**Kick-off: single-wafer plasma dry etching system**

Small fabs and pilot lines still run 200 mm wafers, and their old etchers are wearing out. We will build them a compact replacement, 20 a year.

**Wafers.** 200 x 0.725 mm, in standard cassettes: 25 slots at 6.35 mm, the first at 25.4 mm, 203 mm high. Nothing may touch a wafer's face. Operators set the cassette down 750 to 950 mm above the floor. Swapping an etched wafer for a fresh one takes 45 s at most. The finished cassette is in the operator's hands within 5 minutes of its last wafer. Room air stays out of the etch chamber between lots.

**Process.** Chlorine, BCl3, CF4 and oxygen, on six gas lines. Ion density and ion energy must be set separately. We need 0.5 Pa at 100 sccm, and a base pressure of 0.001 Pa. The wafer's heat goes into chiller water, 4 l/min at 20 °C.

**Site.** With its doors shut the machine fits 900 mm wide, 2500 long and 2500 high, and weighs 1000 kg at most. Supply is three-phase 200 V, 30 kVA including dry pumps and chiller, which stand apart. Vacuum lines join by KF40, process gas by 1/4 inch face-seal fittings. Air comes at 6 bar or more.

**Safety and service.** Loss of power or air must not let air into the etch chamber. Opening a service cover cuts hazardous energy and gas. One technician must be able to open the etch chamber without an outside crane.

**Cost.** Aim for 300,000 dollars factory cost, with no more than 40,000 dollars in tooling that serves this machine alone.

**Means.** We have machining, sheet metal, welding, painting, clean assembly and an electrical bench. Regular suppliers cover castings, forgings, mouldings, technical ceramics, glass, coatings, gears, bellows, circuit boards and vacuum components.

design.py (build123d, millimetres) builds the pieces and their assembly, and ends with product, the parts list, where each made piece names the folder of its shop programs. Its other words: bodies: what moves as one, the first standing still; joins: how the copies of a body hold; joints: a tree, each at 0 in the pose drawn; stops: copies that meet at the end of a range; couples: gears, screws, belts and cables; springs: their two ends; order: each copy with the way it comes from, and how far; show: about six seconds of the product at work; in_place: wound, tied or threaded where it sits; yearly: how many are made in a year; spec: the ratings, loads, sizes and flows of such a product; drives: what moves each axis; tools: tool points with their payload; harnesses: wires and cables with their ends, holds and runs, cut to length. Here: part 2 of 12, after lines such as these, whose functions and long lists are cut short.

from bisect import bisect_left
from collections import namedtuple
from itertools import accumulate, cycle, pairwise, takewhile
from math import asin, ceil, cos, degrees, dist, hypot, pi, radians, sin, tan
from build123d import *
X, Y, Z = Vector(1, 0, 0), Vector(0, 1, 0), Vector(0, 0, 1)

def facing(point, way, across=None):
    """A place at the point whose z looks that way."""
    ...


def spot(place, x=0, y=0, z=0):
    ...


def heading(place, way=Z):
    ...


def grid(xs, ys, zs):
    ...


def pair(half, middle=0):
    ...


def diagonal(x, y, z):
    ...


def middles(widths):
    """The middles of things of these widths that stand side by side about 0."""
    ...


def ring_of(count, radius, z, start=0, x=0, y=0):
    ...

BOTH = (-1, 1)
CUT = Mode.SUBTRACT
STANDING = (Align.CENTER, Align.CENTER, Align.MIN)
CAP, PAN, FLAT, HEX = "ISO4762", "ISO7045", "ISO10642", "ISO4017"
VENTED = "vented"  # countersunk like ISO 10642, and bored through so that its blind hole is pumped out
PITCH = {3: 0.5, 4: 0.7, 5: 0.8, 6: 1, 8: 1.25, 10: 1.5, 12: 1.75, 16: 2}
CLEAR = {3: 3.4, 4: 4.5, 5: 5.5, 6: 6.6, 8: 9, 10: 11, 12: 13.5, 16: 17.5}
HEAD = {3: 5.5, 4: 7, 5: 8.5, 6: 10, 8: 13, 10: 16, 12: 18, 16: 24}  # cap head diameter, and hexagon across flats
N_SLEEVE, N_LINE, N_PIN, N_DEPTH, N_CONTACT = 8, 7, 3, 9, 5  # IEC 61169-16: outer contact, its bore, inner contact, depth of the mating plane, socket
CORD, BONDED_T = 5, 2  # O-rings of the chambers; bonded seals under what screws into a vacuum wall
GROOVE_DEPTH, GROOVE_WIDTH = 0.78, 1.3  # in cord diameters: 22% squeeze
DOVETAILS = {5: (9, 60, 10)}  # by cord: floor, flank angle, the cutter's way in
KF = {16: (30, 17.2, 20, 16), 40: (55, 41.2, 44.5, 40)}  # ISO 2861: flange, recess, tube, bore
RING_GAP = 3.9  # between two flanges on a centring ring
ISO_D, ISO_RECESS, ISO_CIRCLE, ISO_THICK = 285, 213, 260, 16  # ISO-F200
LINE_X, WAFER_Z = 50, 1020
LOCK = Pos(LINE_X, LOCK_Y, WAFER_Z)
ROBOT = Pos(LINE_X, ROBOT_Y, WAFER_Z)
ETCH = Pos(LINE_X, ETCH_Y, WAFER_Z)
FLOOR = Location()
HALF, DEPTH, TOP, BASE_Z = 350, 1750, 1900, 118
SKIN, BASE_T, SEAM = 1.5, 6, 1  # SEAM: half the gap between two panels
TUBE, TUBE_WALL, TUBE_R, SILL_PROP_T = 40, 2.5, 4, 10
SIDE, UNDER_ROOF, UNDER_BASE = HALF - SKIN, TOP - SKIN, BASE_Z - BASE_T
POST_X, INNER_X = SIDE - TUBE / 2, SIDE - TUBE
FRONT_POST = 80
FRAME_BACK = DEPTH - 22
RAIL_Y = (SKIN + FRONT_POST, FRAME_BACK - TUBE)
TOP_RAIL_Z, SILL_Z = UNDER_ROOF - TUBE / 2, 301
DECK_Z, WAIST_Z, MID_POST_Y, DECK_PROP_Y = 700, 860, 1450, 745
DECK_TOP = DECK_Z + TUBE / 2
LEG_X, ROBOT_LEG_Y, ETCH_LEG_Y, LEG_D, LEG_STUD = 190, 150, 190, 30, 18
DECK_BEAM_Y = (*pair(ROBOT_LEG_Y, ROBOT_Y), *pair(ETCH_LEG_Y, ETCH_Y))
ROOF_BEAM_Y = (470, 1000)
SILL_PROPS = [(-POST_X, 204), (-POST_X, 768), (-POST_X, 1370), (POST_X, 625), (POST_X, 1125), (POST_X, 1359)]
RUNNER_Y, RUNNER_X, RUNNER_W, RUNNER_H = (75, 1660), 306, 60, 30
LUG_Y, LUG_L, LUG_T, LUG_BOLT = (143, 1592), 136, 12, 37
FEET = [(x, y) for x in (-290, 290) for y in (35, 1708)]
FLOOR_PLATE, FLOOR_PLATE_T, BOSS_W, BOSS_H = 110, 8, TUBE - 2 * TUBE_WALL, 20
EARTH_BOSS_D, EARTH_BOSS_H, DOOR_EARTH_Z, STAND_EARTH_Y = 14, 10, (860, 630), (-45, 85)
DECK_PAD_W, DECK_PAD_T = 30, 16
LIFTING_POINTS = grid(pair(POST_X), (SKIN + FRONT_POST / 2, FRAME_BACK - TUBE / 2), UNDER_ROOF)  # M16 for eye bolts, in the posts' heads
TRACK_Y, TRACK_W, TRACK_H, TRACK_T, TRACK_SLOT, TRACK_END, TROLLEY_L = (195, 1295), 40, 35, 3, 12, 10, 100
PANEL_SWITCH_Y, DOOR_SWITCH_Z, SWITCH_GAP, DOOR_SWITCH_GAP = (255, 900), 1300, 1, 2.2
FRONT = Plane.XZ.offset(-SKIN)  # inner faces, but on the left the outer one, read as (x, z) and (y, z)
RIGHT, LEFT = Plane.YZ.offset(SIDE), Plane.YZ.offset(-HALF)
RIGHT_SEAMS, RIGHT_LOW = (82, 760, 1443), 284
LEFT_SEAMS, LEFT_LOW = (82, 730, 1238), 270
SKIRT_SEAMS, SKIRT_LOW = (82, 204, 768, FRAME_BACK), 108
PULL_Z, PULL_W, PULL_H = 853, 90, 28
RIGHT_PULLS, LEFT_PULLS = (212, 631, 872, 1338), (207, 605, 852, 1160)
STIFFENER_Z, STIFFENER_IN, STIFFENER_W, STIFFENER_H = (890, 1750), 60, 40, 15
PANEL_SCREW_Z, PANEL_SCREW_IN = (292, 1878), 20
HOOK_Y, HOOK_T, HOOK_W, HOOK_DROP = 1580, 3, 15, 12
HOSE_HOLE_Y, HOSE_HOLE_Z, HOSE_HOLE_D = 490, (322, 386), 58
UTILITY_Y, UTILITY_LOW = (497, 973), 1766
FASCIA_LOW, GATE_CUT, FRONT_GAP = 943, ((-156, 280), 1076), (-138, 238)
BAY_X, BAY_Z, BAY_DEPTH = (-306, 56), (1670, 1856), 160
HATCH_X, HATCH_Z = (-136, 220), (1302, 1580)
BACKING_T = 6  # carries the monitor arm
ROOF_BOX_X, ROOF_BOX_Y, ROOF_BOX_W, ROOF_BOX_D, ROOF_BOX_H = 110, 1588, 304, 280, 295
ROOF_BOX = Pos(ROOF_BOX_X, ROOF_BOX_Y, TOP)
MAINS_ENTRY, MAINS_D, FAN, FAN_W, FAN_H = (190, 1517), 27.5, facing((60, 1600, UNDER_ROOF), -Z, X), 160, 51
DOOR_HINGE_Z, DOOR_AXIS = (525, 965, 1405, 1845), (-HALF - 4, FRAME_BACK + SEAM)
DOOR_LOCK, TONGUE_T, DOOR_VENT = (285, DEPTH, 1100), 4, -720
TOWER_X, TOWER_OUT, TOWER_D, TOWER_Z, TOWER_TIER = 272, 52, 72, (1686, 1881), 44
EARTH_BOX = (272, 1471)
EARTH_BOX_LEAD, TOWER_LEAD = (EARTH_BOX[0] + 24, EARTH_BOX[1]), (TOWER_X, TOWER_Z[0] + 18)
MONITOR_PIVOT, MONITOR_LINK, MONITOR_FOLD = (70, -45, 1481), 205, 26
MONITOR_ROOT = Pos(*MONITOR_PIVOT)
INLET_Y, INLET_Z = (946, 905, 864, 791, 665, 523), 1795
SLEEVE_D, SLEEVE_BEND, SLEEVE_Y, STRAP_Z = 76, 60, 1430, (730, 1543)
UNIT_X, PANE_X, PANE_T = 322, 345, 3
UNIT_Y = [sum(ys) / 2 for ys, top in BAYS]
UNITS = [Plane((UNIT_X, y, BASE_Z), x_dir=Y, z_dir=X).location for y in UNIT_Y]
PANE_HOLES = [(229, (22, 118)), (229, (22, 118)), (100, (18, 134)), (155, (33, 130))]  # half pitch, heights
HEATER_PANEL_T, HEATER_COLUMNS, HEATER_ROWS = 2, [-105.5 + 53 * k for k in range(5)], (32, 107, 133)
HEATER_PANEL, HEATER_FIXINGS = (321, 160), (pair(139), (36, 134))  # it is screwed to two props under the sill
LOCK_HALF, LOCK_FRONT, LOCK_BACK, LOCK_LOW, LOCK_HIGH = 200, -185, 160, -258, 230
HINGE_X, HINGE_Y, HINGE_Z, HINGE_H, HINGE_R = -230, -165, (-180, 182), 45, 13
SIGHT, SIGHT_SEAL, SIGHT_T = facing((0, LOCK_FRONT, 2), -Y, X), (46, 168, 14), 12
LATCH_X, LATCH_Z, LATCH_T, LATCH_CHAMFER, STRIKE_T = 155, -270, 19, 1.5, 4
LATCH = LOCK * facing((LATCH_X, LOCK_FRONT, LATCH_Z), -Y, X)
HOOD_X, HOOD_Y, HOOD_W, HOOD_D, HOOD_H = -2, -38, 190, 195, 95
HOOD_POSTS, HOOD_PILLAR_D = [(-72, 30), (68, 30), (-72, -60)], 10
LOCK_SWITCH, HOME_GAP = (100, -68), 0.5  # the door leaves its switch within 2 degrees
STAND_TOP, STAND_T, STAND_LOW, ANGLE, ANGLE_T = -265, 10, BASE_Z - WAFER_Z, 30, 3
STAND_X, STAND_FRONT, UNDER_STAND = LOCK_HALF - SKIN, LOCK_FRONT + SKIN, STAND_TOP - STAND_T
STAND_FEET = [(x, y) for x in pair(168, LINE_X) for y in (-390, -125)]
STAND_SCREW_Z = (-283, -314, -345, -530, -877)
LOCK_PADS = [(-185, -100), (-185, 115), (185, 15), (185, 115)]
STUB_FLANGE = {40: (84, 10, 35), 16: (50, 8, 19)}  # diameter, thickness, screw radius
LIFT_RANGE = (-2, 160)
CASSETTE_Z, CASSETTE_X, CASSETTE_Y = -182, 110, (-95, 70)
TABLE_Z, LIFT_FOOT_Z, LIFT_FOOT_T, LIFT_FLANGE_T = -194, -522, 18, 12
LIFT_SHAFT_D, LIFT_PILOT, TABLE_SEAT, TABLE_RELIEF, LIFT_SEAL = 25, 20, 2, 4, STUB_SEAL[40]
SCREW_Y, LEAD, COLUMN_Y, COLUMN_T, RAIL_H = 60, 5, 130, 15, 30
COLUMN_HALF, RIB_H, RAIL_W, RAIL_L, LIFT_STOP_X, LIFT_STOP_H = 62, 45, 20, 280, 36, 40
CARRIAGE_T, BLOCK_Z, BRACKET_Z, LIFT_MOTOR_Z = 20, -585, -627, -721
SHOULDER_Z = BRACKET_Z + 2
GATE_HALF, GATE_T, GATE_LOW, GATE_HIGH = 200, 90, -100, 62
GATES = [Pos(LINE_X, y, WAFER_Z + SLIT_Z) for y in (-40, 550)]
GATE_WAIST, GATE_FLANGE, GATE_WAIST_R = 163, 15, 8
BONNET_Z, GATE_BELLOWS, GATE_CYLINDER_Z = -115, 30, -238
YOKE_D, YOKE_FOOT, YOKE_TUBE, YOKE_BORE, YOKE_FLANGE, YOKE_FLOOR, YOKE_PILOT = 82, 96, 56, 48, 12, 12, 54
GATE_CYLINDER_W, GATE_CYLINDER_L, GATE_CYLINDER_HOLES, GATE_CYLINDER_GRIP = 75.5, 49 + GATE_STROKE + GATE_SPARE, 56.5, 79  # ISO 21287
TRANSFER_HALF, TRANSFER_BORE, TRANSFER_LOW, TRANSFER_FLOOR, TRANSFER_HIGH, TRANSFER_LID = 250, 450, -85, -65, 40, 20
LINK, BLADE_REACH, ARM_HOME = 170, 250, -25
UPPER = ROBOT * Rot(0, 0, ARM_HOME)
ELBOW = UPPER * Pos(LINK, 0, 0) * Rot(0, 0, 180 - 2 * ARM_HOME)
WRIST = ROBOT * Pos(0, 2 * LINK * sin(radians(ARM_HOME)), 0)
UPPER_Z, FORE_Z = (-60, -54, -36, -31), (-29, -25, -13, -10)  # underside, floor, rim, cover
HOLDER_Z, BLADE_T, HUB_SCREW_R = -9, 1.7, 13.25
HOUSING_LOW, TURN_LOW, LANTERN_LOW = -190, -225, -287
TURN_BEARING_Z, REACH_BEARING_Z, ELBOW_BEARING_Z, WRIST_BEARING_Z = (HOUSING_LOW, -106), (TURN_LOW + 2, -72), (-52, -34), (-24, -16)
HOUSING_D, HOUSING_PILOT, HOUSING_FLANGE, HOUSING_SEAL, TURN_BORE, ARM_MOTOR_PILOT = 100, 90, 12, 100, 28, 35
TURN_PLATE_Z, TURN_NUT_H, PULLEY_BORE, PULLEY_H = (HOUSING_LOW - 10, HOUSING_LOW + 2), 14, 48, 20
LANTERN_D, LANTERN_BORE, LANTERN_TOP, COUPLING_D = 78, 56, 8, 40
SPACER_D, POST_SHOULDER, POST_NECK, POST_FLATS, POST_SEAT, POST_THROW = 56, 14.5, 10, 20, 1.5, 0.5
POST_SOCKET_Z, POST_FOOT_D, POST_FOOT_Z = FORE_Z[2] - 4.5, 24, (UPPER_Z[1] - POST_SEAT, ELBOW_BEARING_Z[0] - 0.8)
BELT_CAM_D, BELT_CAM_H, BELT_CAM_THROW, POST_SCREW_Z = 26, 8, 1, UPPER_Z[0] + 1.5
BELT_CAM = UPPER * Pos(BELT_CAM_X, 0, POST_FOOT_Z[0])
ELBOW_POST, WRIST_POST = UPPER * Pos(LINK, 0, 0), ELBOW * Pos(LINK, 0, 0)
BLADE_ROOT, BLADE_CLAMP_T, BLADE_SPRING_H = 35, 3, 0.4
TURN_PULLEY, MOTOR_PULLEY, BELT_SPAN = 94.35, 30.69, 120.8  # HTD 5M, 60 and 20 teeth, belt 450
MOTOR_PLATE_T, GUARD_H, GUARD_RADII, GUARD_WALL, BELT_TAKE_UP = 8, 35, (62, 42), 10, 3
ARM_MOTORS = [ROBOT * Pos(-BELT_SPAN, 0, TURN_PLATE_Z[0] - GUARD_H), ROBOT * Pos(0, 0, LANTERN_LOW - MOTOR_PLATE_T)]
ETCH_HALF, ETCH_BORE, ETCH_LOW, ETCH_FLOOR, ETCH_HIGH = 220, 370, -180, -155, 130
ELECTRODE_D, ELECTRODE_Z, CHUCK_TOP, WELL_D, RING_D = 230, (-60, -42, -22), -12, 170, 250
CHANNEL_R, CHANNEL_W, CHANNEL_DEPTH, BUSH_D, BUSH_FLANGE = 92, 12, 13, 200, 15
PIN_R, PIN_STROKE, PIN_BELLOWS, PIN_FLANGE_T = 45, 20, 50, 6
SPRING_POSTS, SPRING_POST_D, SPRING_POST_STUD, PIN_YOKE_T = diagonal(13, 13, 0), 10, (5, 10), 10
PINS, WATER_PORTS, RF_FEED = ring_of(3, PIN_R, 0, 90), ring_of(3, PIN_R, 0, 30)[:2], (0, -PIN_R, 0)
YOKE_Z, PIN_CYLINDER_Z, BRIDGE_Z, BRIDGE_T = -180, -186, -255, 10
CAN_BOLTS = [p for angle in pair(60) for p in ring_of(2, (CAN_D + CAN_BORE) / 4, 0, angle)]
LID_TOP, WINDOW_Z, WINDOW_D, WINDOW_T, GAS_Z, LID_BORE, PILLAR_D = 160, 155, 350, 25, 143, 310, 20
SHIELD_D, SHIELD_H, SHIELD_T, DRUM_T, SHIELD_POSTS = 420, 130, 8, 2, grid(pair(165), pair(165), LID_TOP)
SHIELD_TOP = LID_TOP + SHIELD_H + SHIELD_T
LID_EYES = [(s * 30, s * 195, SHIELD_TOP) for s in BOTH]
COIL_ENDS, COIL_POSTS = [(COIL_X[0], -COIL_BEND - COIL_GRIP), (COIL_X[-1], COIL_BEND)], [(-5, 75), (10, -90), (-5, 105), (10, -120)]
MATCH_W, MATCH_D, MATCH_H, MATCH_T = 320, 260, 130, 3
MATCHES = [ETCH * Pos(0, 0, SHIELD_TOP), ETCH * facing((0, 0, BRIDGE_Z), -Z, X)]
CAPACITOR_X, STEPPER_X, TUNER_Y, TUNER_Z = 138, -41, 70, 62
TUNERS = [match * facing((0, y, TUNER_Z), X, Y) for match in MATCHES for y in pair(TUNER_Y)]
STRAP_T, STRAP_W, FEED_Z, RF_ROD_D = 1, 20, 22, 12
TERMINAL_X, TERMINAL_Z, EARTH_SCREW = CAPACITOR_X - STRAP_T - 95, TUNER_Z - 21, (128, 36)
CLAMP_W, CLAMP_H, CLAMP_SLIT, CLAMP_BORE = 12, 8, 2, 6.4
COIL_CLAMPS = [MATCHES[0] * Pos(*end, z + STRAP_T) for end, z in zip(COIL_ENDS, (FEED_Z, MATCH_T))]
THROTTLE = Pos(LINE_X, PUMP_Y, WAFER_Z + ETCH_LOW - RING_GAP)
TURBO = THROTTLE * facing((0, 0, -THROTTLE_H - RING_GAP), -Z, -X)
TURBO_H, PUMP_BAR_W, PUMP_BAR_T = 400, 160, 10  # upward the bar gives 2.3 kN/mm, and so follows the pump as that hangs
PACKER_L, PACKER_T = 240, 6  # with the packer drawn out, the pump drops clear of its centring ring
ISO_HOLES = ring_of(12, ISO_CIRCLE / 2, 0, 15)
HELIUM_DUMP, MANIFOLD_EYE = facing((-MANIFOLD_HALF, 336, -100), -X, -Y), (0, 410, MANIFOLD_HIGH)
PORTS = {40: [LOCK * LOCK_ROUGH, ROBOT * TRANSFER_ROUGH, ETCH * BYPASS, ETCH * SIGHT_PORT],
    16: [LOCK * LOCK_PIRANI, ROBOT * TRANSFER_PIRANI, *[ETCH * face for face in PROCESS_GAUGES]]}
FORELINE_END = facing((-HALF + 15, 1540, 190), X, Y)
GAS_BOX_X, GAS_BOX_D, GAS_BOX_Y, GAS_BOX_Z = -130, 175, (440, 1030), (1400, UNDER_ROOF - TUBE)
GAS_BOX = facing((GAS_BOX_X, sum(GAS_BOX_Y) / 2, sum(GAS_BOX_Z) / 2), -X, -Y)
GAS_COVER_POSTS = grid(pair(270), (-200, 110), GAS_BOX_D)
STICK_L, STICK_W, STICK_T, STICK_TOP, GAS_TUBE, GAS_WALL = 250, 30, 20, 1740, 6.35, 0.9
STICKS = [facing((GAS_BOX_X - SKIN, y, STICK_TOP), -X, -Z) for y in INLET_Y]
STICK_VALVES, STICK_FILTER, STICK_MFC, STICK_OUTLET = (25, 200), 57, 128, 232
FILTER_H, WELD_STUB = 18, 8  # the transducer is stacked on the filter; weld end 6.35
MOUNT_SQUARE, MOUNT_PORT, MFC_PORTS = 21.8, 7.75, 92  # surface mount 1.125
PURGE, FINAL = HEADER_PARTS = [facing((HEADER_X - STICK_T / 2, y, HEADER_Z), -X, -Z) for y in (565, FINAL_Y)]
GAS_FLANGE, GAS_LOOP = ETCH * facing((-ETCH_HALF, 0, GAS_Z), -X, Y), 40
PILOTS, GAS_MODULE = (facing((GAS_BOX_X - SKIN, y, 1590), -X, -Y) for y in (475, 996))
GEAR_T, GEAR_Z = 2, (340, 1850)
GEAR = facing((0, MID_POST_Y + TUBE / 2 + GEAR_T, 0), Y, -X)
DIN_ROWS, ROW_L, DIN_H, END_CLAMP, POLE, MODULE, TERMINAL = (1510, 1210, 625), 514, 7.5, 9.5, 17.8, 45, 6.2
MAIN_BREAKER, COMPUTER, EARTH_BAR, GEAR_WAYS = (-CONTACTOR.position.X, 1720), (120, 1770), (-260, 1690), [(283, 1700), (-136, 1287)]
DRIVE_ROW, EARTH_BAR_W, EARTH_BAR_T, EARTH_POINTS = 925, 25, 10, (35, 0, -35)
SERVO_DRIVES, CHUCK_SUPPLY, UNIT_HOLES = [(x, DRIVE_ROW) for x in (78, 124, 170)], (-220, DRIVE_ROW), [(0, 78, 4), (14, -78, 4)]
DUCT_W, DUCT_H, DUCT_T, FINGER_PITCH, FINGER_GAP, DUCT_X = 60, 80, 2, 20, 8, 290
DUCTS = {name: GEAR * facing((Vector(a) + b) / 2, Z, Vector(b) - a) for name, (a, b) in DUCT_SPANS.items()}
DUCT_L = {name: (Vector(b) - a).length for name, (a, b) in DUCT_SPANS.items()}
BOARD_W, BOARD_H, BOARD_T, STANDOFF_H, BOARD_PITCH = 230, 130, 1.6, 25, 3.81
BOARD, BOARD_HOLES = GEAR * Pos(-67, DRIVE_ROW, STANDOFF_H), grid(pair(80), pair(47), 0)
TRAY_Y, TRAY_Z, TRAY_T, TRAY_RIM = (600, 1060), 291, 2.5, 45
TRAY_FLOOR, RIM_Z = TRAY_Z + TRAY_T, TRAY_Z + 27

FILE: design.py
WATER, HELIUM, NITROGEN, AIR, VALVES = (Pos(x, 800, TRAY_FLOOR) for x in (-211, -60, 25, 120, 215))
WATER_BLOCK, GALLERY_X, GALLERY_Z = (140, 110, 36), middles([34] * 4), 16
GALLERIES = grid(GALLERY_X, WATER_BLOCK[1] / 2, GALLERY_Z)  # supply and return of the house water, and of the chiller
# Taps of coil, pump and electrode. The first flow switch stands before the pump's return comes in, and so sees the coil's water alone.
WATER_TAPS = [(x, y, WATER_BLOCK[2]) for x, ys in zip(GALLERY_X, ((-36, -8), (-36, 30), [-36], [-36])) for y in ys]
FLOW_SWITCHES = grid(GALLERY_X[1::2], 2, WATER_BLOCK[2])
DRAIN, DRAIN_D, DRAIN_WALL, DRAIN_LIP, LEAK_SWITCH = (-168, 700), 16, 1.5, 12, (-250, 690)
AIR_DUMP = facing((-10, 87, 24), Y, -X)
CLIP_ARM, CLIP_ARM_Z = (120, 30, 6), 275
HOSE_D, HOSE_CLIPS = 44, [(-235, HOSE_HOLE_Y, CLIP_ARM_Z + CLIP_ARM[2]), (-285, FORELINE_END.position.Y, BASE_Z)]


# ==== Screw patterns and copies ====
Pattern = namedtuple("Pattern", "kind d length grip sink over places names")
PATTERNS = []


def screw_name(kind, d, length):
    return {CAP: "Cap screw", PAN: "Pan screw", FLAT: "Countersunk screw", HEX: "Hexagon bolt", VENTED: "Vented screw"}[kind] + f" M{d}x{length}"


def screws(kind, d, length, grip, frame, points, way=Z, sink=0, over=0):
    """Like screws whose heads bear at the points and look that way.
    grip: what they clamp; sink: counterbore; over: further thread, to run right through."""
    first = 1 + sum(len(p.places) for p in PATTERNS if p[:3] == (kind, d, length))
    names = [f"{screw_name(kind, d, length)}-{first + k}" for k in range(len(points))]
    PATTERNS.append(Pattern(kind, d, length, grip, sink, over, [frame * facing(p, way) for p in points], names))
    return PATTERNS[-1]


def copies(shape, name):
    return [place * shape for place in PLACES[name]]


def screw_copies(kind, d, length):
    screw = make_screw(kind, d, length)
    return [place * screw for p in PATTERNS if p[:3] == (kind, d, length) for place in p.places]


# ==== Features, for use inside BuildPart and BuildSketch ====
def rect(u, v, r=0, mode=Mode.ADD):
    """A rectangle between two spans."""
    with Locations(((u[0] + u[1]) / 2, (v[0] + v[1]) / 2)):
        if r:
            RectangleRounded(abs(u[1] - u[0]), abs(v[1] - v[0]), r, mode=mode)
        else:
            Rectangle(abs(u[1] - u[0]), abs(v[1] - v[0]), mode=mode)


def pierce(d, *points):
    with Locations(*points):
        Circle(d / 2, mode=CUT)


def link(r1, r2, length, mode=Mode.ADD):
    """Two circles, at the origin and along x, and the tangents between them."""
    s = (r1 - r2) / length
    c = (1 - s * s) ** 0.5
    with BuildLine() as edge:
        first = ThreePointArc((r1 * s, r1 * c), (-r1, 0), (r1 * s, -r1 * c))
        second = ThreePointArc((length + r2 * s, -r2 * c), (length + r2, 0), (length + r2 * s, r2 * c))
        Line(first @ 1, second @ 0)
        Line(second @ 1, first @ 0)
    make_face(edge.edges(), mode=mode)


def block(x, y, z, r=0, along=Z, mode=Mode.ADD):
    """A block between three spans; r rounds the edges that run along the given axis."""
    if along == Z:
        plane, u, v, w = Plane.XY, x, y, z
    elif along == Y:
        plane, u, v, w = Plane.ZX, z, x, y
    else:
        plane, u, v, w = Plane.YZ, y, z, x
    with BuildSketch(plane.offset(min(w))) as outline:
        rect(u, v, r)
    extrude(outline.sketch, abs(w[1] - w[0]), dir=along, mode=mode)


def pocket(x, y, z, r=0, along=Z):
    block(x, y, z, r, along, CUT)


def rod(d, start, way, length, mode=Mode.ADD):
    """A cylinder from a point, or from each of a list of points."""
    with Locations(*[facing(p, way) for p in (start if isinstance(start, list) else [start])]):
        Cylinder(d / 2, length, align=STANDING, mode=mode)


def drill(d, start, way, depth):
    rod(d, start, way, depth, CUT)


def turned(*steps, mode=Mode.ADD):
    """Steps (diameter, from z, to z) about the z axis."""
    with BuildSketch(Plane.XZ) as section:
        for d, z0, z1 in steps:
            rect((0, d / 2), (z0, z1))
    revolve(section.sketch.faces(), Axis.Z, mode=mode)


def bored(*steps):
    turned(*steps, mode=CUT)


def lead_in(size, *circles):
    """Chamfers the edges (diameter, z) about the z axis."""
    rims = edges().filter_by(GeomType.CIRCLE)
    chamfer([e for e in rims for d, z in circles if abs(e.radius - d / 2) < 0.06 and (e.arc_center - Z * z).length < 0.01], size)


def stud(d, root, tip, pitch=None):
    """An outside thread on the z axis, with a relief at its root (DIN 76) and a chamfered tip."""
    pitch, way = pitch or PITCH[d], 1 if tip > root else -1
    crest, core, relief = d / 2, d / 2 - 0.8 * pitch, root + way * 2 * pitch
    add(spun((0, root), (core, root), (core, relief), (crest, relief), (crest, tip - way * (crest - core)), (core, tip), (0, tip)))


def tap(d, start, way, depth):
    """A blind thread, and the tap drill's run beyond it."""
    drill(d, start, way, depth)
    drill(d - PITCH[d], start, way, depth + 2 * PITCH[d])


def pipe_port(size, start, way, depth, through):
    """A pipe thread, and its core hole further on."""
    drill(size[0], start, way, depth)
    drill(round(size[0] - size[1], 1), start, way, through)


def seat_of(name, piece):
    """Where the copies of that name stand, as the first copy of the piece sees them."""
    return [PLACES[piece][0].inverse() * place for place in PLACES[name]]


def spun(*profile):
    """The solid of a profile (radius, z) turned about z."""
    with BuildPart() as part:
        with BuildSketch(Plane.XZ):
            Polygon(*profile, align=None)
        revolve(axis=Axis.Z)
    return part.part


def screw_hole(p):
    """Counterbore or countersink, clearance over the grip, then thread and tap drill."""
    clear, core = CLEAR[p.d] / 2, (p.d - PITCH[p.d]) / 2
    thread_end, drill_end = (-p.length - p.over - turns * PITCH[p.d] for turns in (1.5, 3.5))
    if p.kind in (FLAT, VENTED):
        mouth = [(0, 0), (1.12 * p.d, 0), (clear, clear - 1.12 * p.d)]
    elif p.sink:
        mouth = [(0, p.sink), (HEAD[p.d] / 2 + 0.5, p.sink), (HEAD[p.d] / 2 + 0.5, 0), (clear, 0)]
    else:
        mouth = [(0, 0), (clear, 0)]
    return spun(*mouth, (clear, -p.grip), (p.d / 2, -p.grip), (p.d / 2, thread_end), (core, thread_end), (core, drill_end), (0, drill_end))


def holes(piece, name, *patterns):
    """Drills and taps the piece of that name for those of these screws that reach it."""
    box, found = piece.part.bounding_box(), {}
    for p in patterns:
        hole = screw_hole(p)
        for home in PLACES[name]:
            for here in [home.inverse() * place for place in p.places]:
                ends = zip(here.position, spot(here, z=-p.length), box.min, box.max)
                if all(min(a, b) < high and max(a, b) > low for a, b, low, high in ends):
                    found[tuple(round(v, 2) for v in here.position)] = here * hole
    if found:
        add(list(found.values()), mode=CUT)


def datum(name, plane):
    """A face of the cabinet as the piece of that name sees it: panels are dimensioned from the cabinet's datums."""
    return Plane(PLACES[name][0].inverse() * plane.location)


def folded(width, depth, t, left=0, right=0, front=0, back=0):
    """Sheet on z = 0 with flanges bent up to these heights; outside sizes, inside radius t, open corners."""
    x = (-width / 2 + 2 * t * bool(left), width / 2 - 2 * t * bool(right))
    y = (-depth / 2 + 2 * t * bool(front), depth / 2 - 2 * t * bool(back))
    with BuildPart() as sheet:
        block(x, y, (0, t))
        for high, corner, out, run in ((right, (x[1], y[1]), X, y), (left, (x[0], y[0]), -X, y), (back, (x[0], y[1]), Y, x),
                (front, (x[1], y[0]), -Y, x)):
            if high:
                with BuildSketch(Plane(origin=(*corner, 2 * t), x_dir=out, z_dir=out.cross(Z))):
                    Circle(2 * t)
                    Circle(t, mode=CUT)
                    rect((0, 3 * t), (-3 * t, 0), mode=Mode.INTERSECT)
                    rect((t, 2 * t), (0, high - 2 * t))
                extrude(amount=run[1] - run[0])
    return sheet.part


def groove(face, width, depth, r, cord=CORD):
    """An O-ring groove sunk into the face along a rounded rectangle."""
    wide = GROOVE_WIDTH * cord
    with BuildSketch(Plane(face)) as track:
        RectangleRounded(width + wide, depth + wide, r + wide / 2)
        RectangleRounded(width - wide, depth - wide, r - wide / 2, mode=CUT)
    extrude(track.sketch, GROOVE_DEPTH * cord, dir=-heading(face), mode=CUT)


def dovetail(face, width, depth, r, cord=CORD):
    """A groove whose narrow mouth keeps the O-ring of an open door, with the cutter's way in at the middle of one side."""
    across, angle, entry = DOVETAILS[cord]
    deep, floor = GROOVE_DEPTH * cord, across / 2
    mouth = floor - deep / tan(radians(angle))
    with BuildSketch() as track:
        RectangleRounded(width, depth, r)
    with BuildPart() as cutter:
        path = track.sketch.wire()
        with BuildSketch(Plane(path @ 0, x_dir=-Z, z_dir=path % 0)):
            Polygon((0, -mouth), (deep, -floor), (deep, floor), (0, mouth), align=None)
        sweep(path=path)
        rod(entry, (0, -depth / 2, 0), -Z, deep)
    add(face * cutter.part, mode=CUT)


def round_groove(face, bore, cord=CORD):
    """The groove of an O-ring of that bore."""
    inner, outer = pair(GROOVE_WIDTH * cord / 2, (bore + cord) / 2)
    add(face * spun((inner, 0), (outer, 0), (outer, -GROOVE_DEPTH * cord), (inner, -GROOVE_DEPTH * cord)), mode=CUT)


def seated(face, cord=CORD):
    """Where an O-ring lies in a groove of that face."""
    return face * Pos(0, 0, cord * (0.5 - GROOVE_DEPTH))


def kf_flange(size, length):
    """KF flange (ISO 2861) with its face on z = 0 and its tube up to length."""
    outer, recess, tube, bore = (d / 2 for d in KF[size])
    back = 3 + (outer - tube) * tan(radians(15))
    return spun((bore, 2.5), (recess, 2.5), (recess, 0), (outer, 0), (outer, 3), (tube, back), (tube, length), (bore, length))


def n_socket(mouth, inward):
    """The bore and inner contact of an N jack."""
    drill(N_SLEEVE + 0.05, mouth, inward, N_DEPTH)
    rod(N_PIN, mouth + inward * N_DEPTH, -inward, N_CONTACT)


def hexagon(flats, z0, z1, mode=Mode.ADD):
    with BuildSketch(Plane.XY.offset(z0)) as outline:
        RegularPolygon(flats / 2, 6, major_radius=False)
    extrude(outline.sketch, z1 - z0, mode=mode)


# ==== Screws: each pattern places its screws and drills the pieces that they pass ====
LUG_BOLTS = [screws(HEX, 12, 30, 0.5, FLOOR, grid(s * (RUNNER_X + RUNNER_W / 2 + LUG_T), [v for y in LUG_Y for v in pair(LUG_BOLT, y)],
    UNDER_BASE - RUNNER_H / 2), s * X) for s in BOTH]
# Threads in solid metal engage one diameter or more. Sheet and tube walls are tapped right through, 2.5 pitches at least.
RIGHT_SCREW_Y, LEFT_SCREW_Y = ([y for a, b in pairwise((*seams, sum(RAIL_Y) - seams[0])) for y in (a + PANEL_SCREW_IN, b - PANEL_SCREW_IN)]
    for seams in (RIGHT_SEAMS, LEFT_SEAMS))
RIGHT_SCREWS = screws(PAN, 4, 10, SKIN, FLOOR, grid(HALF, RIGHT_SCREW_Y[:4], PANEL_SCREW_Z) + grid(HALF, RIGHT_SCREW_Y[4:], PANEL_SCREW_Z[1]), X)
LEFT_SCREWS = screws(PAN, 4, 10, SKIN, FLOOR, grid(-HALF, LEFT_SCREW_Y, PANEL_SCREW_Z), -X)
FASCIA_SCREWS = screws(PAN, 4, 10, SKIN, FLOOR, grid(pair(POST_X), 0, (965, 1385, 1878)), -Y)
APRON_SCREWS = screws(PAN, 4, 10, SKIN, FLOOR, grid(pair(POST_X), 0, (322, 920)) + grid((-170, 262), 0, WAIST_Z), -Y)
ROOF_SCREWS = screws(PAN, 4, 10, SKIN, FLOOR, grid(pair(POST_X), (160, 1600), TOP))
ROOF_BOX_SCREWS = [screws(PAN, 3, 6, grip, ROOF_BOX, grid(pair(110), y, SKIN)) for y, grip in zip(pair(ROOF_BOX_D / 2 - 14), (SKIN, 2 * SKIN))]
ROOF_LID_SCREWS = screws(PAN, 3, 6, SKIN, ROOF_BOX, grid(pair(70), pair(ROOF_BOX_D / 2 - 14), ROOF_BOX_H))
BAY_SCREWS = screws(PAN, 4, 10, SKIN, FLOOR, grid((-250, -50), SKIN + TUBE / 2, UNDER_ROOF - TUBE - SKIN), -Z)
TONGUE_SCREW = screws(CAP, 6, 20, TONGUE_T, FLOOR, [(DOOR_LOCK[0], RAIL_Y[1] - TONGUE_T, DOOR_LOCK[2])], -Y)
POST_LEAF_SCREWS, DOOR_LEAF_SCREWS = (
    screws(FLAT, 3, 10, grip, FLOOR, grid(-HALF - 2.5, DOOR_AXIS[1] + off, [v for z in DOOR_HINGE_Z for v in pair(16, z)]), -X)
    for off, grip in ((-11, 2.5 + SKIN), (10, 2.5)))

TOWER_SCREWS = screws(PAN, 4, 10, SKIN, FLOOR, [(TOWER_X - 20, SKIN, TOWER_LEAD[1]), (TOWER_X, SKIN, TOWER_Z[1] - 40)], Y)
EARTH_BOX_SCREWS = screws(PAN, 4, 10, SKIN, FLOOR, grid(EARTH_BOX_LEAD[0], SKIN, pair(18, EARTH_BOX[1])), Y)
MONITOR_SCREWS = screws(CAP, 6, 20, 8 + SKIN, MONITOR_ROOT, grid(0, -MONITOR_PIVOT[1] - 8, pair(82)), -Y)
BULKHEAD_SCREWS = screws(PAN, 4, 10, SKIN, FLOOR, grid(pair(150, LINE_X), TUBE + 2 * SKIN, WAIST_Z), Y)
UTILITY_SCREWS = screws(PAN, 4, 10, SKIN, FLOOR, grid(-HALF, (UTILITY_Y[0] + 12, UTILITY_Y[1] - 12), PANEL_SCREW_Z[1]), -X)
STRAP_SCREWS = screws(PAN, 3, 6, 1.5, FLOOR, grid(-HALF - 1.5, SLEEVE_Y + 54, STRAP_Z), -X)
UNIT_SCREWS = [screws(CAP, 5, 12, BASE_T, unit, [(-80, -BASE_T, -70), (80, -BASE_T, -300)], -Y) for unit in UNITS[:3]]
HEATER_PANEL_SCREWS = screws(PAN, 4, 10, HEATER_PANEL_T, UNITS[3], grid(*HEATER_FIXINGS, 0))
BAY_PANE_SCREWS = [screws(PAN, 4, 35, PANE_X + PANE_T - UNIT_X, unit, grid(pair(half), heights, PANE_X + PANE_T - UNIT_X))
    for unit, (half, heights) in zip(UNITS, PANE_HOLES)]

HINGE_BLOCK_SCREWS = screws(CAP, 6, 20, 10, LOCK, grid(-LOCK_HALF - 10, (-122, -95), HINGE_Z), -X, sink=6)
HINGE_ARM_SCREWS = screws(CAP, 6, 20, 6, LOCK, grid((-184, -158), LOCK_FRONT - 6, HINGE_Z), -Y, sink=6)
PANE_SCREWS = screws(CAP, 6, 25, SIGHT_T + 2, LOCK * SIGHT, grid(pair(37), (-70, 0, 70), SIGHT_T + 2))
HANDLE_SCREWS = screws(CAP, 6, 20, 8, LOCK, grid((150, 180), LOCK_FRONT - 8, 6), -Y)
STRIKE_SCREWS = screws(FLAT, 3, 10, STRIKE_T, LATCH, grid(pair(18), 36, STRIKE_T))
HOOD_SCREWS = screws(PAN, 4, 10, SKIN, LOCK, [(x, y, LOCK_HIGH + HOOD_H) for x, y in HOOD_POSTS])
LOCK_SCREWS = screws(HEX, 8, 30, LOCK_LOW - UNDER_STAND, LOCK, [(x, y, UNDER_STAND) for x, y in LOCK_PADS], -Z)
TIE_SCREWS = screws(CAP, 6, 20, BASE_T, FLOOR, grid(pair(35, LINE_X), 20, BASE_Z + BASE_T))
STAND_FRONT_SCREWS = screws(PAN, 4, 10, SKIN, LOCK, grid(pair(STAND_X - 12), LOCK_FRONT, STAND_SCREW_Z), -Y)
STAND_SIDE_SCREWS = [screws(PAN, 4, 10, SKIN, LOCK, grid(s * LOCK_HALF, (STAND_FRONT + 12, LOCK_BACK - 12), (STAND_SCREW_Z[0], *STAND_SCREW_Z[3:])), s * X)
    for s in BOTH]
STAND_REAR_SCREWS = screws(PAN, 4, 10, SKIN, LOCK, grid(pair(STAND_X - 12), LOCK_BACK + SKIN, STAND_SCREW_Z[2::2]), Y)
COLUMN_SCREWS = screws(CAP, 6, 25, STAND_T, LOCK, grid(pair(COLUMN_HALF - COLUMN_T / 2), (COLUMN_Y - RIB_H + 15, COLUMN_Y + COLUMN_T / 2), STAND_TOP))
LIFT_RAIL_SCREWS = screws(CAP, 5, 20, 9, LOCK, grid(0, COLUMN_Y - 9, [BRACKET_Z + 20 + 60 * k for k in range(5)]), -Y, sink=8.5, over=3)
BLOCK_SCREWS = screws(CAP, 5, 20, 15, LOCK, grid(pair(16), COLUMN_Y - RAIL_H - 15, pair(18, BLOCK_Z)), -Y)
BRACKET_SCREWS = screws(CAP, 6, 25, COLUMN_T, LOCK, grid(pair(26), COLUMN_Y + COLUMN_T, (BRACKET_Z - 16, LIFT_MOTOR_Z + 16)), Y)
LIFT_STOP_SCREWS = screws(CAP, 6, 25, COLUMN_T, LOCK, grid(LIFT_STOP_X, COLUMN_Y + COLUMN_T, pair(12, LIFT_FOOT_Z + LIFT_RANGE[1] + LIFT_STOP_H / 2)), Y)
BALL_NUT_SCREWS = screws(CAP, 5, 20, 10, LOCK, ring_of(4, 19, LIFT_FOOT_Z - CARRIAGE_T - 10, 45, 0, SCREW_Y), -Z, over=9)
SUPPORT_SCREWS = screws(CAP, 4, 16, 10, LOCK, ring_of(4, 22, SHOULDER_Z - 29, 45, 0, SCREW_Y), -Z, over=10)
LIFT_MOTOR_SCREWS = screws(CAP, 5, 20, 7.5, LOCK, ring_of(4, 35, LIFT_MOTOR_Z - 7.5, 45, 0, SCREW_Y), -Z)
LIFT_FOOT_SCREWS = screws(CAP, 5, 20, 12, LOCK, ring_of(4, 20, LIFT_FOOT_Z - 12, 45), -Z, sink=CARRIAGE_T - 12)
LIFT_FLANGE_SCREWS = screws(CAP, 6, 25, LIFT_FLANGE_T, LOCK, ring_of(4, 41, LOCK_LOW - LIFT_FLANGE_T, 45), -Z)
TABLE_SCREWS = screws(VENTED, 4, 12, CASSETTE_Z - TABLE_RELIEF - TABLE_Z - TABLE_SEAT, LOCK, ring_of(3, 7.5, CASSETTE_Z - TABLE_RELIEF))

GATE_FRONT_SCREWS, GATE_REAR_SCREWS = ([screws(HEX, 8, 30, GATE_FLANGE, gate, grid(pair(182), s * (GATE_T / 2 - GATE_FLANGE), pair(35)), -s * Y)
    for gate in GATES] for s in BOTH)
BONNET_SCREWS = [screws(CAP, 4, 35, GATE_LOW - BONNET_Z, gate, grid((-150, -50, 150), 33, BONNET_Z) + grid((-150, 50, 150), -33, BONNET_Z), -Z)
    for gate in GATES]
GATE_YOKE_SCREWS = [screws(CAP, 5, 20, YOKE_FLANGE, gate, ring_of(4, 35, BONNET_Z - YOKE_FLANGE, 45), -Z) for gate in GATES]
GATE_CYLINDER_SCREWS = [screws(CAP, 6, 90, GATE_CYLINDER_GRIP, gate, diagonal(GATE_CYLINDER_HOLES / 2, GATE_CYLINDER_HOLES / 2,
    GATE_CYLINDER_Z - GATE_CYLINDER_GRIP), -Z, sink=GATE_CYLINDER_L - GATE_CYLINDER_GRIP) for gate in GATES]
ROBOT_LEG_SCREWS, ETCH_LEG_SCREWS = (screws(CAP, 10, 40, TUBE_WALL + DECK_PAD_T, FLOOR, grid(pair(LEG_X, LINE_X), ys, DECK_TOP - TUBE_WALL), -Z,
    sink=TUBE - TUBE_WALL) for ys in (DECK_BEAM_Y[:2], DECK_BEAM_Y[2:]))
TRANSFER_LID_SCREWS = screws(CAP, 10, 40, TRANSFER_LID, ROBOT, grid(pair(215), pair(205), TRANSFER_HIGH + TRANSFER_LID))
HOUSING_SCREWS = screws(CAP, 6, 25, HOUSING_FLANGE, ROBOT, ring_of(4, 67, TRANSFER_LOW - HOUSING_FLANGE, 45), -Z)
TURN_PLATE_SCREWS = screws(FLAT, 5, 20, HOUSING_LOW - TURN_PLATE_Z[0], ROBOT, ring_of(4, 45, TURN_PLATE_Z[0], 45), -Z)
GUARD_SCREWS = screws(CAP, 5, 20, TURN_PLATE_Z[1] - TURN_PLATE_Z[0], ROBOT,
    [p for x, r in zip((0, -BELT_SPAN), GUARD_RADII) for p in grid(x, pair(r - GUARD_WALL / 2), TURN_PLATE_Z[1])])
LANTERN_SCREWS = screws(CAP, 4, 16, LANTERN_TOP, ROBOT, ring_of(4, 20, TURN_LOW - LANTERN_TOP, 45), -Z)
MOTOR_PLATE_SCREWS = screws(CAP, 4, 16, MOTOR_PLATE_T, ARM_MOTORS[1], ring_of(4, 33.5, 0), -Z)
ARM_MOTOR_SCREWS = [screws(CAP, 3, 12, 5, motor, ring_of(4, 25, -5, 45), -Z, over=2) for motor in ARM_MOTORS]
SHOULDER_SCREWS = screws(VENTED, 4, 12, 4, UPPER, ring_of(3, 6, UPPER_Z[3]))
UPPER_COVER_SCREWS = screws(VENTED, 4, 12, 5, UPPER, grid((-39.5, LINK + 23.5), 0, UPPER_Z[3]) + grid(4, pair(39.3), UPPER_Z[3]) + grid(130,
    pair(27.4),
    UPPER_Z[3]))
FORE_COVER_SCREWS = screws(VENTED, 3, 10, 3, ELBOW, grid((-21, LINK + 30.5), 0, FORE_Z[3]) + grid(LINK / 2, pair(25.8), FORE_Z[3]))
ELBOW_POST_SCREW = screws(CAP, 5, 12, POST_FOOT_Z[0] - POST_SCREW_Z, ELBOW, [(0, 0, POST_SCREW_Z)], -Z)
BELT_CAM_SCREW = screws(VENTED, 4, 12, BELT_CAM_H, BELT_CAM, [(0, BELT_CAM_THROW, BELT_CAM_H)])
POST_PULLEY_SCREW = screws(VENTED, 4, 12, 4, ELBOW, [(0, 0, FORE_Z[2] - 1)])
WRIST_POST_SCREW = screws(VENTED, 4, 12, WRIST_BEARING_Z[0] - FORE_Z[0], WRIST_POST, [(0, POST_THROW, FORE_Z[0])], -Z)
ELBOW_SCREWS = screws(VENTED, 3, 10, 4, ELBOW, ring_of(4, HUB_SCREW_R, FORE_Z[1], 45))
WRIST_SCREWS = screws(VENTED, 3, 10, -HOLDER_Z - 5, WRIST, ring_of(4, HUB_SCREW_R, -5, 45))
BLADE_SCREWS = screws(CAP, 3, 12, BLADE_T + BLADE_CLAMP_T + BLADE_SPRING_H, WRIST,
    grid(pair(18), pair(9, BLADE_ROOT + 18), BLADE_CLAMP_T + BLADE_SPRING_H), over=1)

# Tightened to 2 N m, each holds 1.7 kN against 1 kN of air and O-ring, and presses the PEEK bush with 35 MPa.
ELECTRODE_SCREWS = screws(CAP, 6, 140, ELECTRODE_Z[0] - ETCH_LOW + BUSH_FLANGE - 7, ETCH, ring_of(6, 75, ETCH_LOW - BUSH_FLANGE + 7), -Z, sink=7)
PIN_FLANGE_SCREWS = screws(CAP, 3, 12, PIN_FLANGE_T, ETCH, [p for x, y, z in PINS
    for p in ring_of(3, 14, ELECTRODE_Z[0] - PIN_FLANGE_T, 30, x, y)], -Z)
YOKE_SCREWS = screws(CAP, 4, 16, 10, ETCH, [(x, y, YOKE_Z) for x, y, z in PINS], -Z)
YOKE_ROD_SCREW = screws(FLAT, 6, 25, 10, ETCH, [(0, 0, YOKE_Z + PIN_YOKE_T)])
PIN_CYLINDER_SCREWS = screws(FLAT, 5, 20, BRIDGE_T, ETCH, diagonal(13, 13, BRIDGE_Z), -Z)
BRIDGE_SCREWS = screws(CAP, 6, 90, ETCH_LOW - BRIDGE_Z, ETCH * Pos(0, 0, BRIDGE_Z), CAN_BOLTS, -Z)  # their heads stand in the match
ETCH_LID_SCREWS = screws(CAP, 10, 40, 20, ETCH, grid(pair(195), pair(195), LID_TOP - 10), sink=10)
RETAINER_SCREWS = screws(CAP, 5, 20, 12, ETCH, ring_of(3, 186, LID_TOP + 12, 30), sink=16)
SHIELD_SCREWS = screws(FLAT, 6, 25, SHIELD_T, ETCH, [(x, y, SHIELD_TOP) for x, y, z in SHIELD_POSTS])
COIL_POST_SCREWS = screws(FLAT, 5, 20, SHIELD_T, ETCH, [(x, y, SHIELD_TOP) for x, y in COIL_POSTS])
MATCH_SCREWS = [screws(CAP, 5, 12, MATCH_T, match, grid(pair(110), pair(112), MATCH_T)) for match in MATCHES]
MATCH_WALL_SCREWS = [screws(FLAT, 3, 10, MATCH_T, match, grid((STEPPER_X + 4, CAPACITOR_X + 7.5), pair(95), 0), -Z) for match in MATCHES]
MATCH_LID_SCREWS = [[screws(PAN, 3, 6, SKIN + 0.1, match, grid(pair(110), s * (MATCH_D / 2 + SKIN + 0.1), MATCH_H - 9), s * Y) for s in BOTH]
    for match in MATCHES]
CAPACITOR_SCREWS = [screws(FLAT, 6, 25, 15 + STRAP_T, tuner, [(0, 0, CAPACITOR_X + 15)]) for tuner in TUNERS]
TERMINAL_SCREWS = [screws(PAN, 4, 10, STRAP_T, match, grid(TERMINAL_X - STRAP_T, pair(TUNER_Y), TERMINAL_Z), -X) for match in MATCHES]
EARTH_STRAP_SCREWS = [screws(PAN, 4, 10, MATCH_T + STRAP_T, match, [(*EARTH_SCREW, MATCH_T + STRAP_T)]) for match in MATCHES]
RF_ROD_SCREW = screws(CAP, 6, 10, STRAP_T, MATCHES[1], [(0, PIN_R, FEED_Z + STRAP_T)])
COIL_CLAMP_SCREWS = screws(CAP, 3, 12, CLAMP_W / 2, FLOOR, [spot(clamp, -CLAMP_W / 2, 8, CLAMP_H / 2) for clamp in COIL_CLAMPS], -X)
STEPPER_SCREWS = [screws(CAP, 3, 12, 8, tuner, diagonal(15.5, 15.5, STEPPER_X + 8)) for tuner in TUNERS]
MANIFOLD_SCREWS = screws(CAP, 10, 40, 20, ETCH, grid(pair(180), ETCH_HALF + 20, (-145, -95, -45)), Y)
THROTTLE_SCREWS = screws(HEX, 10, 35, ISO_THICK + RING_GAP, THROTTLE * Pos(0, 0, -ISO_THICK), ISO_HOLES, -Z)
TURBO_SCREWS = screws(HEX, 10, 35, ISO_THICK + RING_GAP, TURBO * Pos(0, 0, ISO_THICK), ISO_HOLES, over=-1.5)
PUMP_BAR_SCREWS = screws(HEX, 16, 40, PACKER_T + PUMP_BAR_T, TURBO, grid(pair(90), pair(50), TURBO_H + PACKER_T + PUMP_BAR_T))

WIDE_STUB_SCREWS = [screws(CAP, 5, 20, STUB_FLANGE[40][1], face, ring_of(4, STUB_FLANGE[40][2], STUB_FLANGE[40][1], 45)) for face in PORTS[40]]
SMALL_STUB_SCREWS = [screws(CAP, 4, 16, STUB_FLANGE[16][1], face, ring_of(3, STUB_FLANGE[16][2], STUB_FLANGE[16][1], 60)) for face in PORTS[16]]

GAS_BOX_SCREWS = screws(CAP, 5, 12, SKIN, FLOOR, grid((-280, -170), ROOF_BEAM_Y, GAS_BOX_Z[1] - SKIN), -Z)
STICK_SCREWS = screws(CAP, 5, 12, SKIN, FLOOR, grid(GAS_BOX_X, INLET_Y, STICK_TOP - STICK_MFC), X)
GAS_PART_SCREWS = screws(CAP, 4, 16, 8, FLOOR, [spot(seat, *p) for seat in [stick * Pos(x, 0, STICK_T) for stick in STICKS for x in STICK_VALVES] + HEADER_PARTS
    for p in grid(pair(MOUNT_SQUARE / 2), pair(MOUNT_SQUARE / 2), 8)], -X)
FILTER_SCREWS = screws(CAP, 4, 35, FILTER_H + 8, FLOOR, [spot(stick, *p) for stick in STICKS
    for p in grid(pair(MOUNT_SQUARE / 2, STICK_FILTER), pair(MOUNT_SQUARE / 2), STICK_T + FILTER_H + 8)], -X)
HEADER_SCREWS = screws(CAP, 4, 35, STICK_T, FLOOR, [spot(stick * Pos(STICK_OUTLET, 0, 0), *p) for stick in STICKS
    for p in diagonal(MOUNT_SQUARE / 2, MOUNT_SQUARE / 2, 2 * STICK_T)], -X)
MFC_SCREWS = screws(CAP, 4, 35, 25.4, FLOOR, [spot(stick, *p) for stick in STICKS
    for p in grid(pair(MFC_PORTS / 2, STICK_MFC), pair(MOUNT_SQUARE / 2), STICK_T + 25.4)], -X)
GAS_COVER_SCREWS = screws(PAN, 4, 10, SKIN, GAS_BOX, [(x, y, z + SKIN) for x, y, z in GAS_COVER_POSTS])
GAS_PILLAR_SCREWS = screws(PAN, 4, 10, SKIN, GAS_BOX, [(x, y, 0) for x, y, z in GAS_COVER_POSTS], -Z)
GAS_FLANGE_SCREWS = screws(CAP, 4, 16, 8, GAS_FLANGE, grid(pair(17), 0, 8))
GEAR_PLATE_SCREWS = screws(CAP, 5, 12, GEAR_T, GEAR, grid(pair(POST_X), (380, 1100, 1800), 0))
DIN_SCREWS = screws(PAN, 4, 10, 1, GEAR, grid(pair(170), DIN_ROWS, 1))
DUCT_SCREWS = [screws(PAN, 4, 10, DUCT_T, DUCTS[name], grid(pair(length / 2 - (300 if length > 1000 else 35)), 0, DUCT_T)) for name, length in DUCT_L.items()]
MAIN_BREAKER_SCREWS = screws(CAP, 4, 35, 30, GEAR * Pos(*MAIN_BREAKER), grid(12.5, pair(45), 30), sink=40)
SERVO_DRIVE_SCREWS = [screws(PAN, 4, 10, 4, GEAR * Pos(*p), UNIT_HOLES) for p in SERVO_DRIVES]
CHUCK_SUPPLY_SCREWS = screws(PAN, 4, 10, 4, GEAR * Pos(*CHUCK_SUPPLY), UNIT_HOLES)
COMPUTER_SCREWS = screws(PAN, 4, 10, 4, GEAR * Pos(*COMPUTER), diagonal(110, 69, 4))
BOARD_SCREWS = screws(PAN, 3, 6, BOARD_T, BOARD * Pos(0, 0, BOARD_T), BOARD_HOLES)
EARTH_BAR_SCREWS = screws(CAP, 5, 12, GEAR_T, GEAR * Pos(*EARTH_BAR), grid(0, pair(68), -GEAR_T), -Z)
FAN_SCREWS = screws(PAN, 4, 10, SKIN, FAN, diagonal(138.5 / 2, 138.5 / 2, -SKIN), -Z)
# Each earth wire has a screw of its own, whose head bears on its lug.
LUG = 1.5
MAINS_EARTH = screws(CAP, 6, 10, LUG, GEAR * Pos(*EARTH_BAR), [(0, EARTH_POINTS[0], EARTH_BAR_T + LUG)])
BAR_EARTHS = screws(CAP, 6, 10, LUG, GEAR * Pos(*EARTH_BAR), grid(0, EARTH_POINTS[1:], EARTH_BAR_T + LUG))
EARTH_BOSSES = [facing((POST_X, RAIL_Y[1], 1760), -Y, -Z), facing((-POST_X, FRAME_BACK, DOOR_EARTH_Z[0]), Y, -Z),
    facing((-POST_X, DEPTH - SKIN, DOOR_EARTH_Z[1]), -Y, Z)]
FRAME_EARTH, POST_EARTH, DOOR_EARTH = (screws(CAP, 6, 10, LUG, boss, [(0, 0, EARTH_BOSS_H + LUG)]) for boss in EARTH_BOSSES)
STAND_EARTH, BASE_EARTH = (screws(CAP, 6, 10, LUG, FLOOR, [(LINE_X, y, z + LUG)]) for y, z in zip(STAND_EARTH_Y, (BASE_Z + BASE_T, BASE_Z)))
CHAMBER_EARTH = screws(CAP, 6, 10, LUG, ETCH, [(200, 20, ETCH_LOW - LUG)], -Z)
WATER_SCREWS = screws(CAP, 5, 12, TRAY_T, WATER, grid(0, pair(35), -TRAY_T), -Z)
SERVICE_SCREWS = [screws(PAN, 4, 10, 4, unit, grid(0, pair(half), 4)) for unit, half in ((HELIUM, 74), (NITROGEN, 54), (AIR, 54), (VALVES, 104))]
GAS_UNIT_SCREWS = [screws(CAP, 5, 12, SKIN, unit, grid(0, pair(40), -SKIN), -Z) for unit in (PILOTS, GAS_MODULE)]

# ==== Where each copy stands ====
PLACES = {
    # Frame
    "Base plate": [Pos(0, 0, UNDER_BASE)],
    "Runner": [facing((s * RUNNER_X, RUNNER_Y[s < 0], UNDER_BASE - RUNNER_H / 2), s * Y, s * X) for s in BOTH],
    "Anchor lug": [facing((s * (RUNNER_X + RUNNER_W / 2), y, UNDER_BASE - RUNNER_H / 2), s * X, s * Y) for s in BOTH for y in LUG_Y],
    "Front post": [Pos(x, SKIN + FRONT_POST / 2, BASE_Z) for x in pair(POST_X)],
    "Rear post": [Pos(x, FRAME_BACK - TUBE / 2, BASE_Z) for x in pair(POST_X)],
    "Mid post": [Pos(x, MID_POST_Y, SILL_Z + TUBE / 2) for x in pair(POST_X)],
    "Side rail": [facing((s * POST_X, RAIL_Y[s > 0], z), -s * Y, -s * X) for z in (SILL_Z, TOP_RAIL_Z) for s in BOTH],
    "Deck rail": [facing((s * POST_X, RAIL_Y[0], DECK_Z), Y, s * X) for s in BOTH],
    "Deck prop": [Pos(x, DECK_PROP_Y, SILL_Z + TUBE / 2) for x in pair(POST_X)],
    "Sill prop": [Pos(x, y, BASE_Z) for x, y in SILL_PROPS] + [Pos(UNIT_X - HEATER_PANEL_T - TUBE / 2, UNIT_Y[3] + u, BASE_Z) for u in HEATER_FIXINGS[0]],
    "Earth boss": EARTH_BOSSES,
    "Cross beam": [facing((-INNER_X, y, z), X, Y) for ys, z in (((SKIN + TUBE / 2, FRAME_BACK - TUBE / 2), TOP_RAIL_Z), ([SKIN + TUBE / 2], WAIST_Z),
        (ROOF_BEAM_Y, TOP_RAIL_Z), (DECK_BEAM_Y, DECK_Z)) for y in ys],
    "Deck pad": [Pos(x, y, DECK_TOP) for y in DECK_BEAM_Y for x in pair(LEG_X, LINE_X)],
    "Clip arm": [Pos(-POST_X - 10, HOSE_HOLE_Y, CLIP_ARM_Z)],
    "Pump bar": [TURBO * Pos(0, 0, TURBO_H + PACKER_T)],
    "Pump packer": [TURBO * Pos(0, 0, TURBO_H)],
    "Hoist track": [Pos(LINE_X, TRACK_Y[0], UNDER_ROOF - TUBE)],
    "Hoist trolley": [Pos(LINE_X, TRACK_Y[0] + TRACK_END + TROLLEY_L / 2, UNDER_ROOF - TUBE - TRACK_H)],
    "Eye bolt": [ETCH * Pos(p) for p in (*LID_EYES, MANIFOLD_EYE)],
    "Tapped block": [Pos(x, y, BASE_Z) for x, y in FEET] + [Pos(x, y, BASE_Z + BASE_T) for x, y in STAND_FEET]
        + [Pos(x, y, z - BOSS_H) for x, y, z in LIFTING_POINTS],
    "Floor plate": [Pos(x, y, 0) for x, y in FEET + STAND_FEET],
    "Levelling foot": [Pos(x, y, FLOOR_PLATE_T) for x, y in FEET + STAND_FEET],
    "Foot nut": [Pos(x, y, BASE_Z + BOSS_H) for x, y in FEET] + [Pos(x, y, BASE_Z + BASE_T + BOSS_H) for x, y in STAND_FEET],
    # Skin
    "Right front panel": [RIGHT.location * Pos(RIGHT_SEAMS[0], RIGHT_LOW)],
    "Right middle panel": [RIGHT.location * Pos(RIGHT_SEAMS[1], RIGHT_LOW)],
    "Right rear panel": [RIGHT.location * Pos(RIGHT_SEAMS[2], RIGHT_LOW)],
    "Panel hook": [facing((SIDE, HOOK_Y, SILL_Z + TUBE / 2), Y, -X)],
    "Bay surround": [RIGHT.location * Pos(RIGHT_SEAMS[0], SKIRT_LOW)],
    "Left front panel": [LEFT.location * Pos(LEFT_SEAMS[0], LEFT_LOW)],
    "Left middle panel": [LEFT.location * Pos(LEFT_SEAMS[1], LEFT_LOW)],
    "Left rear panel": [LEFT.location * Pos(LEFT_SEAMS[2], LEFT_LOW)],
    "Front skirt": [LEFT.location * Pos(SKIRT_SEAMS[0], UNDER_BASE)],
    "Middle skirt": [LEFT.location * Pos(SKIRT_SEAMS[1], UNDER_BASE)],
    "Rear skirt": [LEFT.location * Pos(SKIRT_SEAMS[2], UNDER_BASE)],
    "Panel stiffener": [facing((s * SIDE, y, sum(STIFFENER_Z) / 2), -s * X, Z) for s, seams in ((1, RIGHT_SEAMS), (-1, LEFT_SEAMS))
        for k in (0, 1) for y in (seams[k] + STIFFENER_IN, seams[k + 1] - STIFFENER_IN)],
    "Panel switch": [facing((s * (SIDE - SWITCH_GAP), y, DECK_Z), s * X, Y) for s in BOTH for y in PANEL_SWITCH_Y],
    "Door switch": [facing((POST_X, DEPTH - SKIN - DOOR_SWITCH_GAP, DOOR_SWITCH_Z), Y, X), LOCK * Pos(*LOCK_SWITCH, LOCK_LOW - SWITCH_GAP)],
    "Flush pull": [facing((s * HALF, y, PULL_Z), s * X, s * Y) for s, ys in ((1, RIGHT_PULLS), (-1, LEFT_PULLS)) for y in ys],
    "Fascia": [FRONT.location * Pos(0, FASCIA_LOW)],
    "Bay mask": [FRONT.location * Pos(BAY_X[0], BAY_Z[0], -SKIN)],
    "Instrument bay": [facing((sum(BAY_X) / 2, 4 + BAY_DEPTH, UNDER_ROOF - TUBE - 96), -Y, X)],
    "Hatch": [FRONT.location * Pos(HATCH_X[0], HATCH_Z[0])],
    "Hatch backing": [FRONT.location * Pos(HATCH_X[0], HATCH_Z[0], -BACKING_T)],
    "Left apron": [FRONT.location * Pos(-SIDE, UNDER_BASE)],
    "Right apron": [FRONT.location * Pos(FRONT_GAP[1], UNDER_BASE)],
    "Front bulkhead": [FRONT.location * Pos(LINE_X, BASE_Z, -TUBE - SKIN)],
    "Roof": [Pos(0, 0, UNDER_ROOF)],
    "Roof box wall": [ROOF_BOX * facing((0, s * (ROOF_BOX_D / 2 - 2), (ROOF_BOX_H - SKIN) / 2), -s * Y, s * X) for s in BOTH],
    "Roof box side": [ROOF_BOX * facing((s * (ROOF_BOX_W / 2 - 2), 0, 0), -s * X, -s * Y) for s in BOTH],
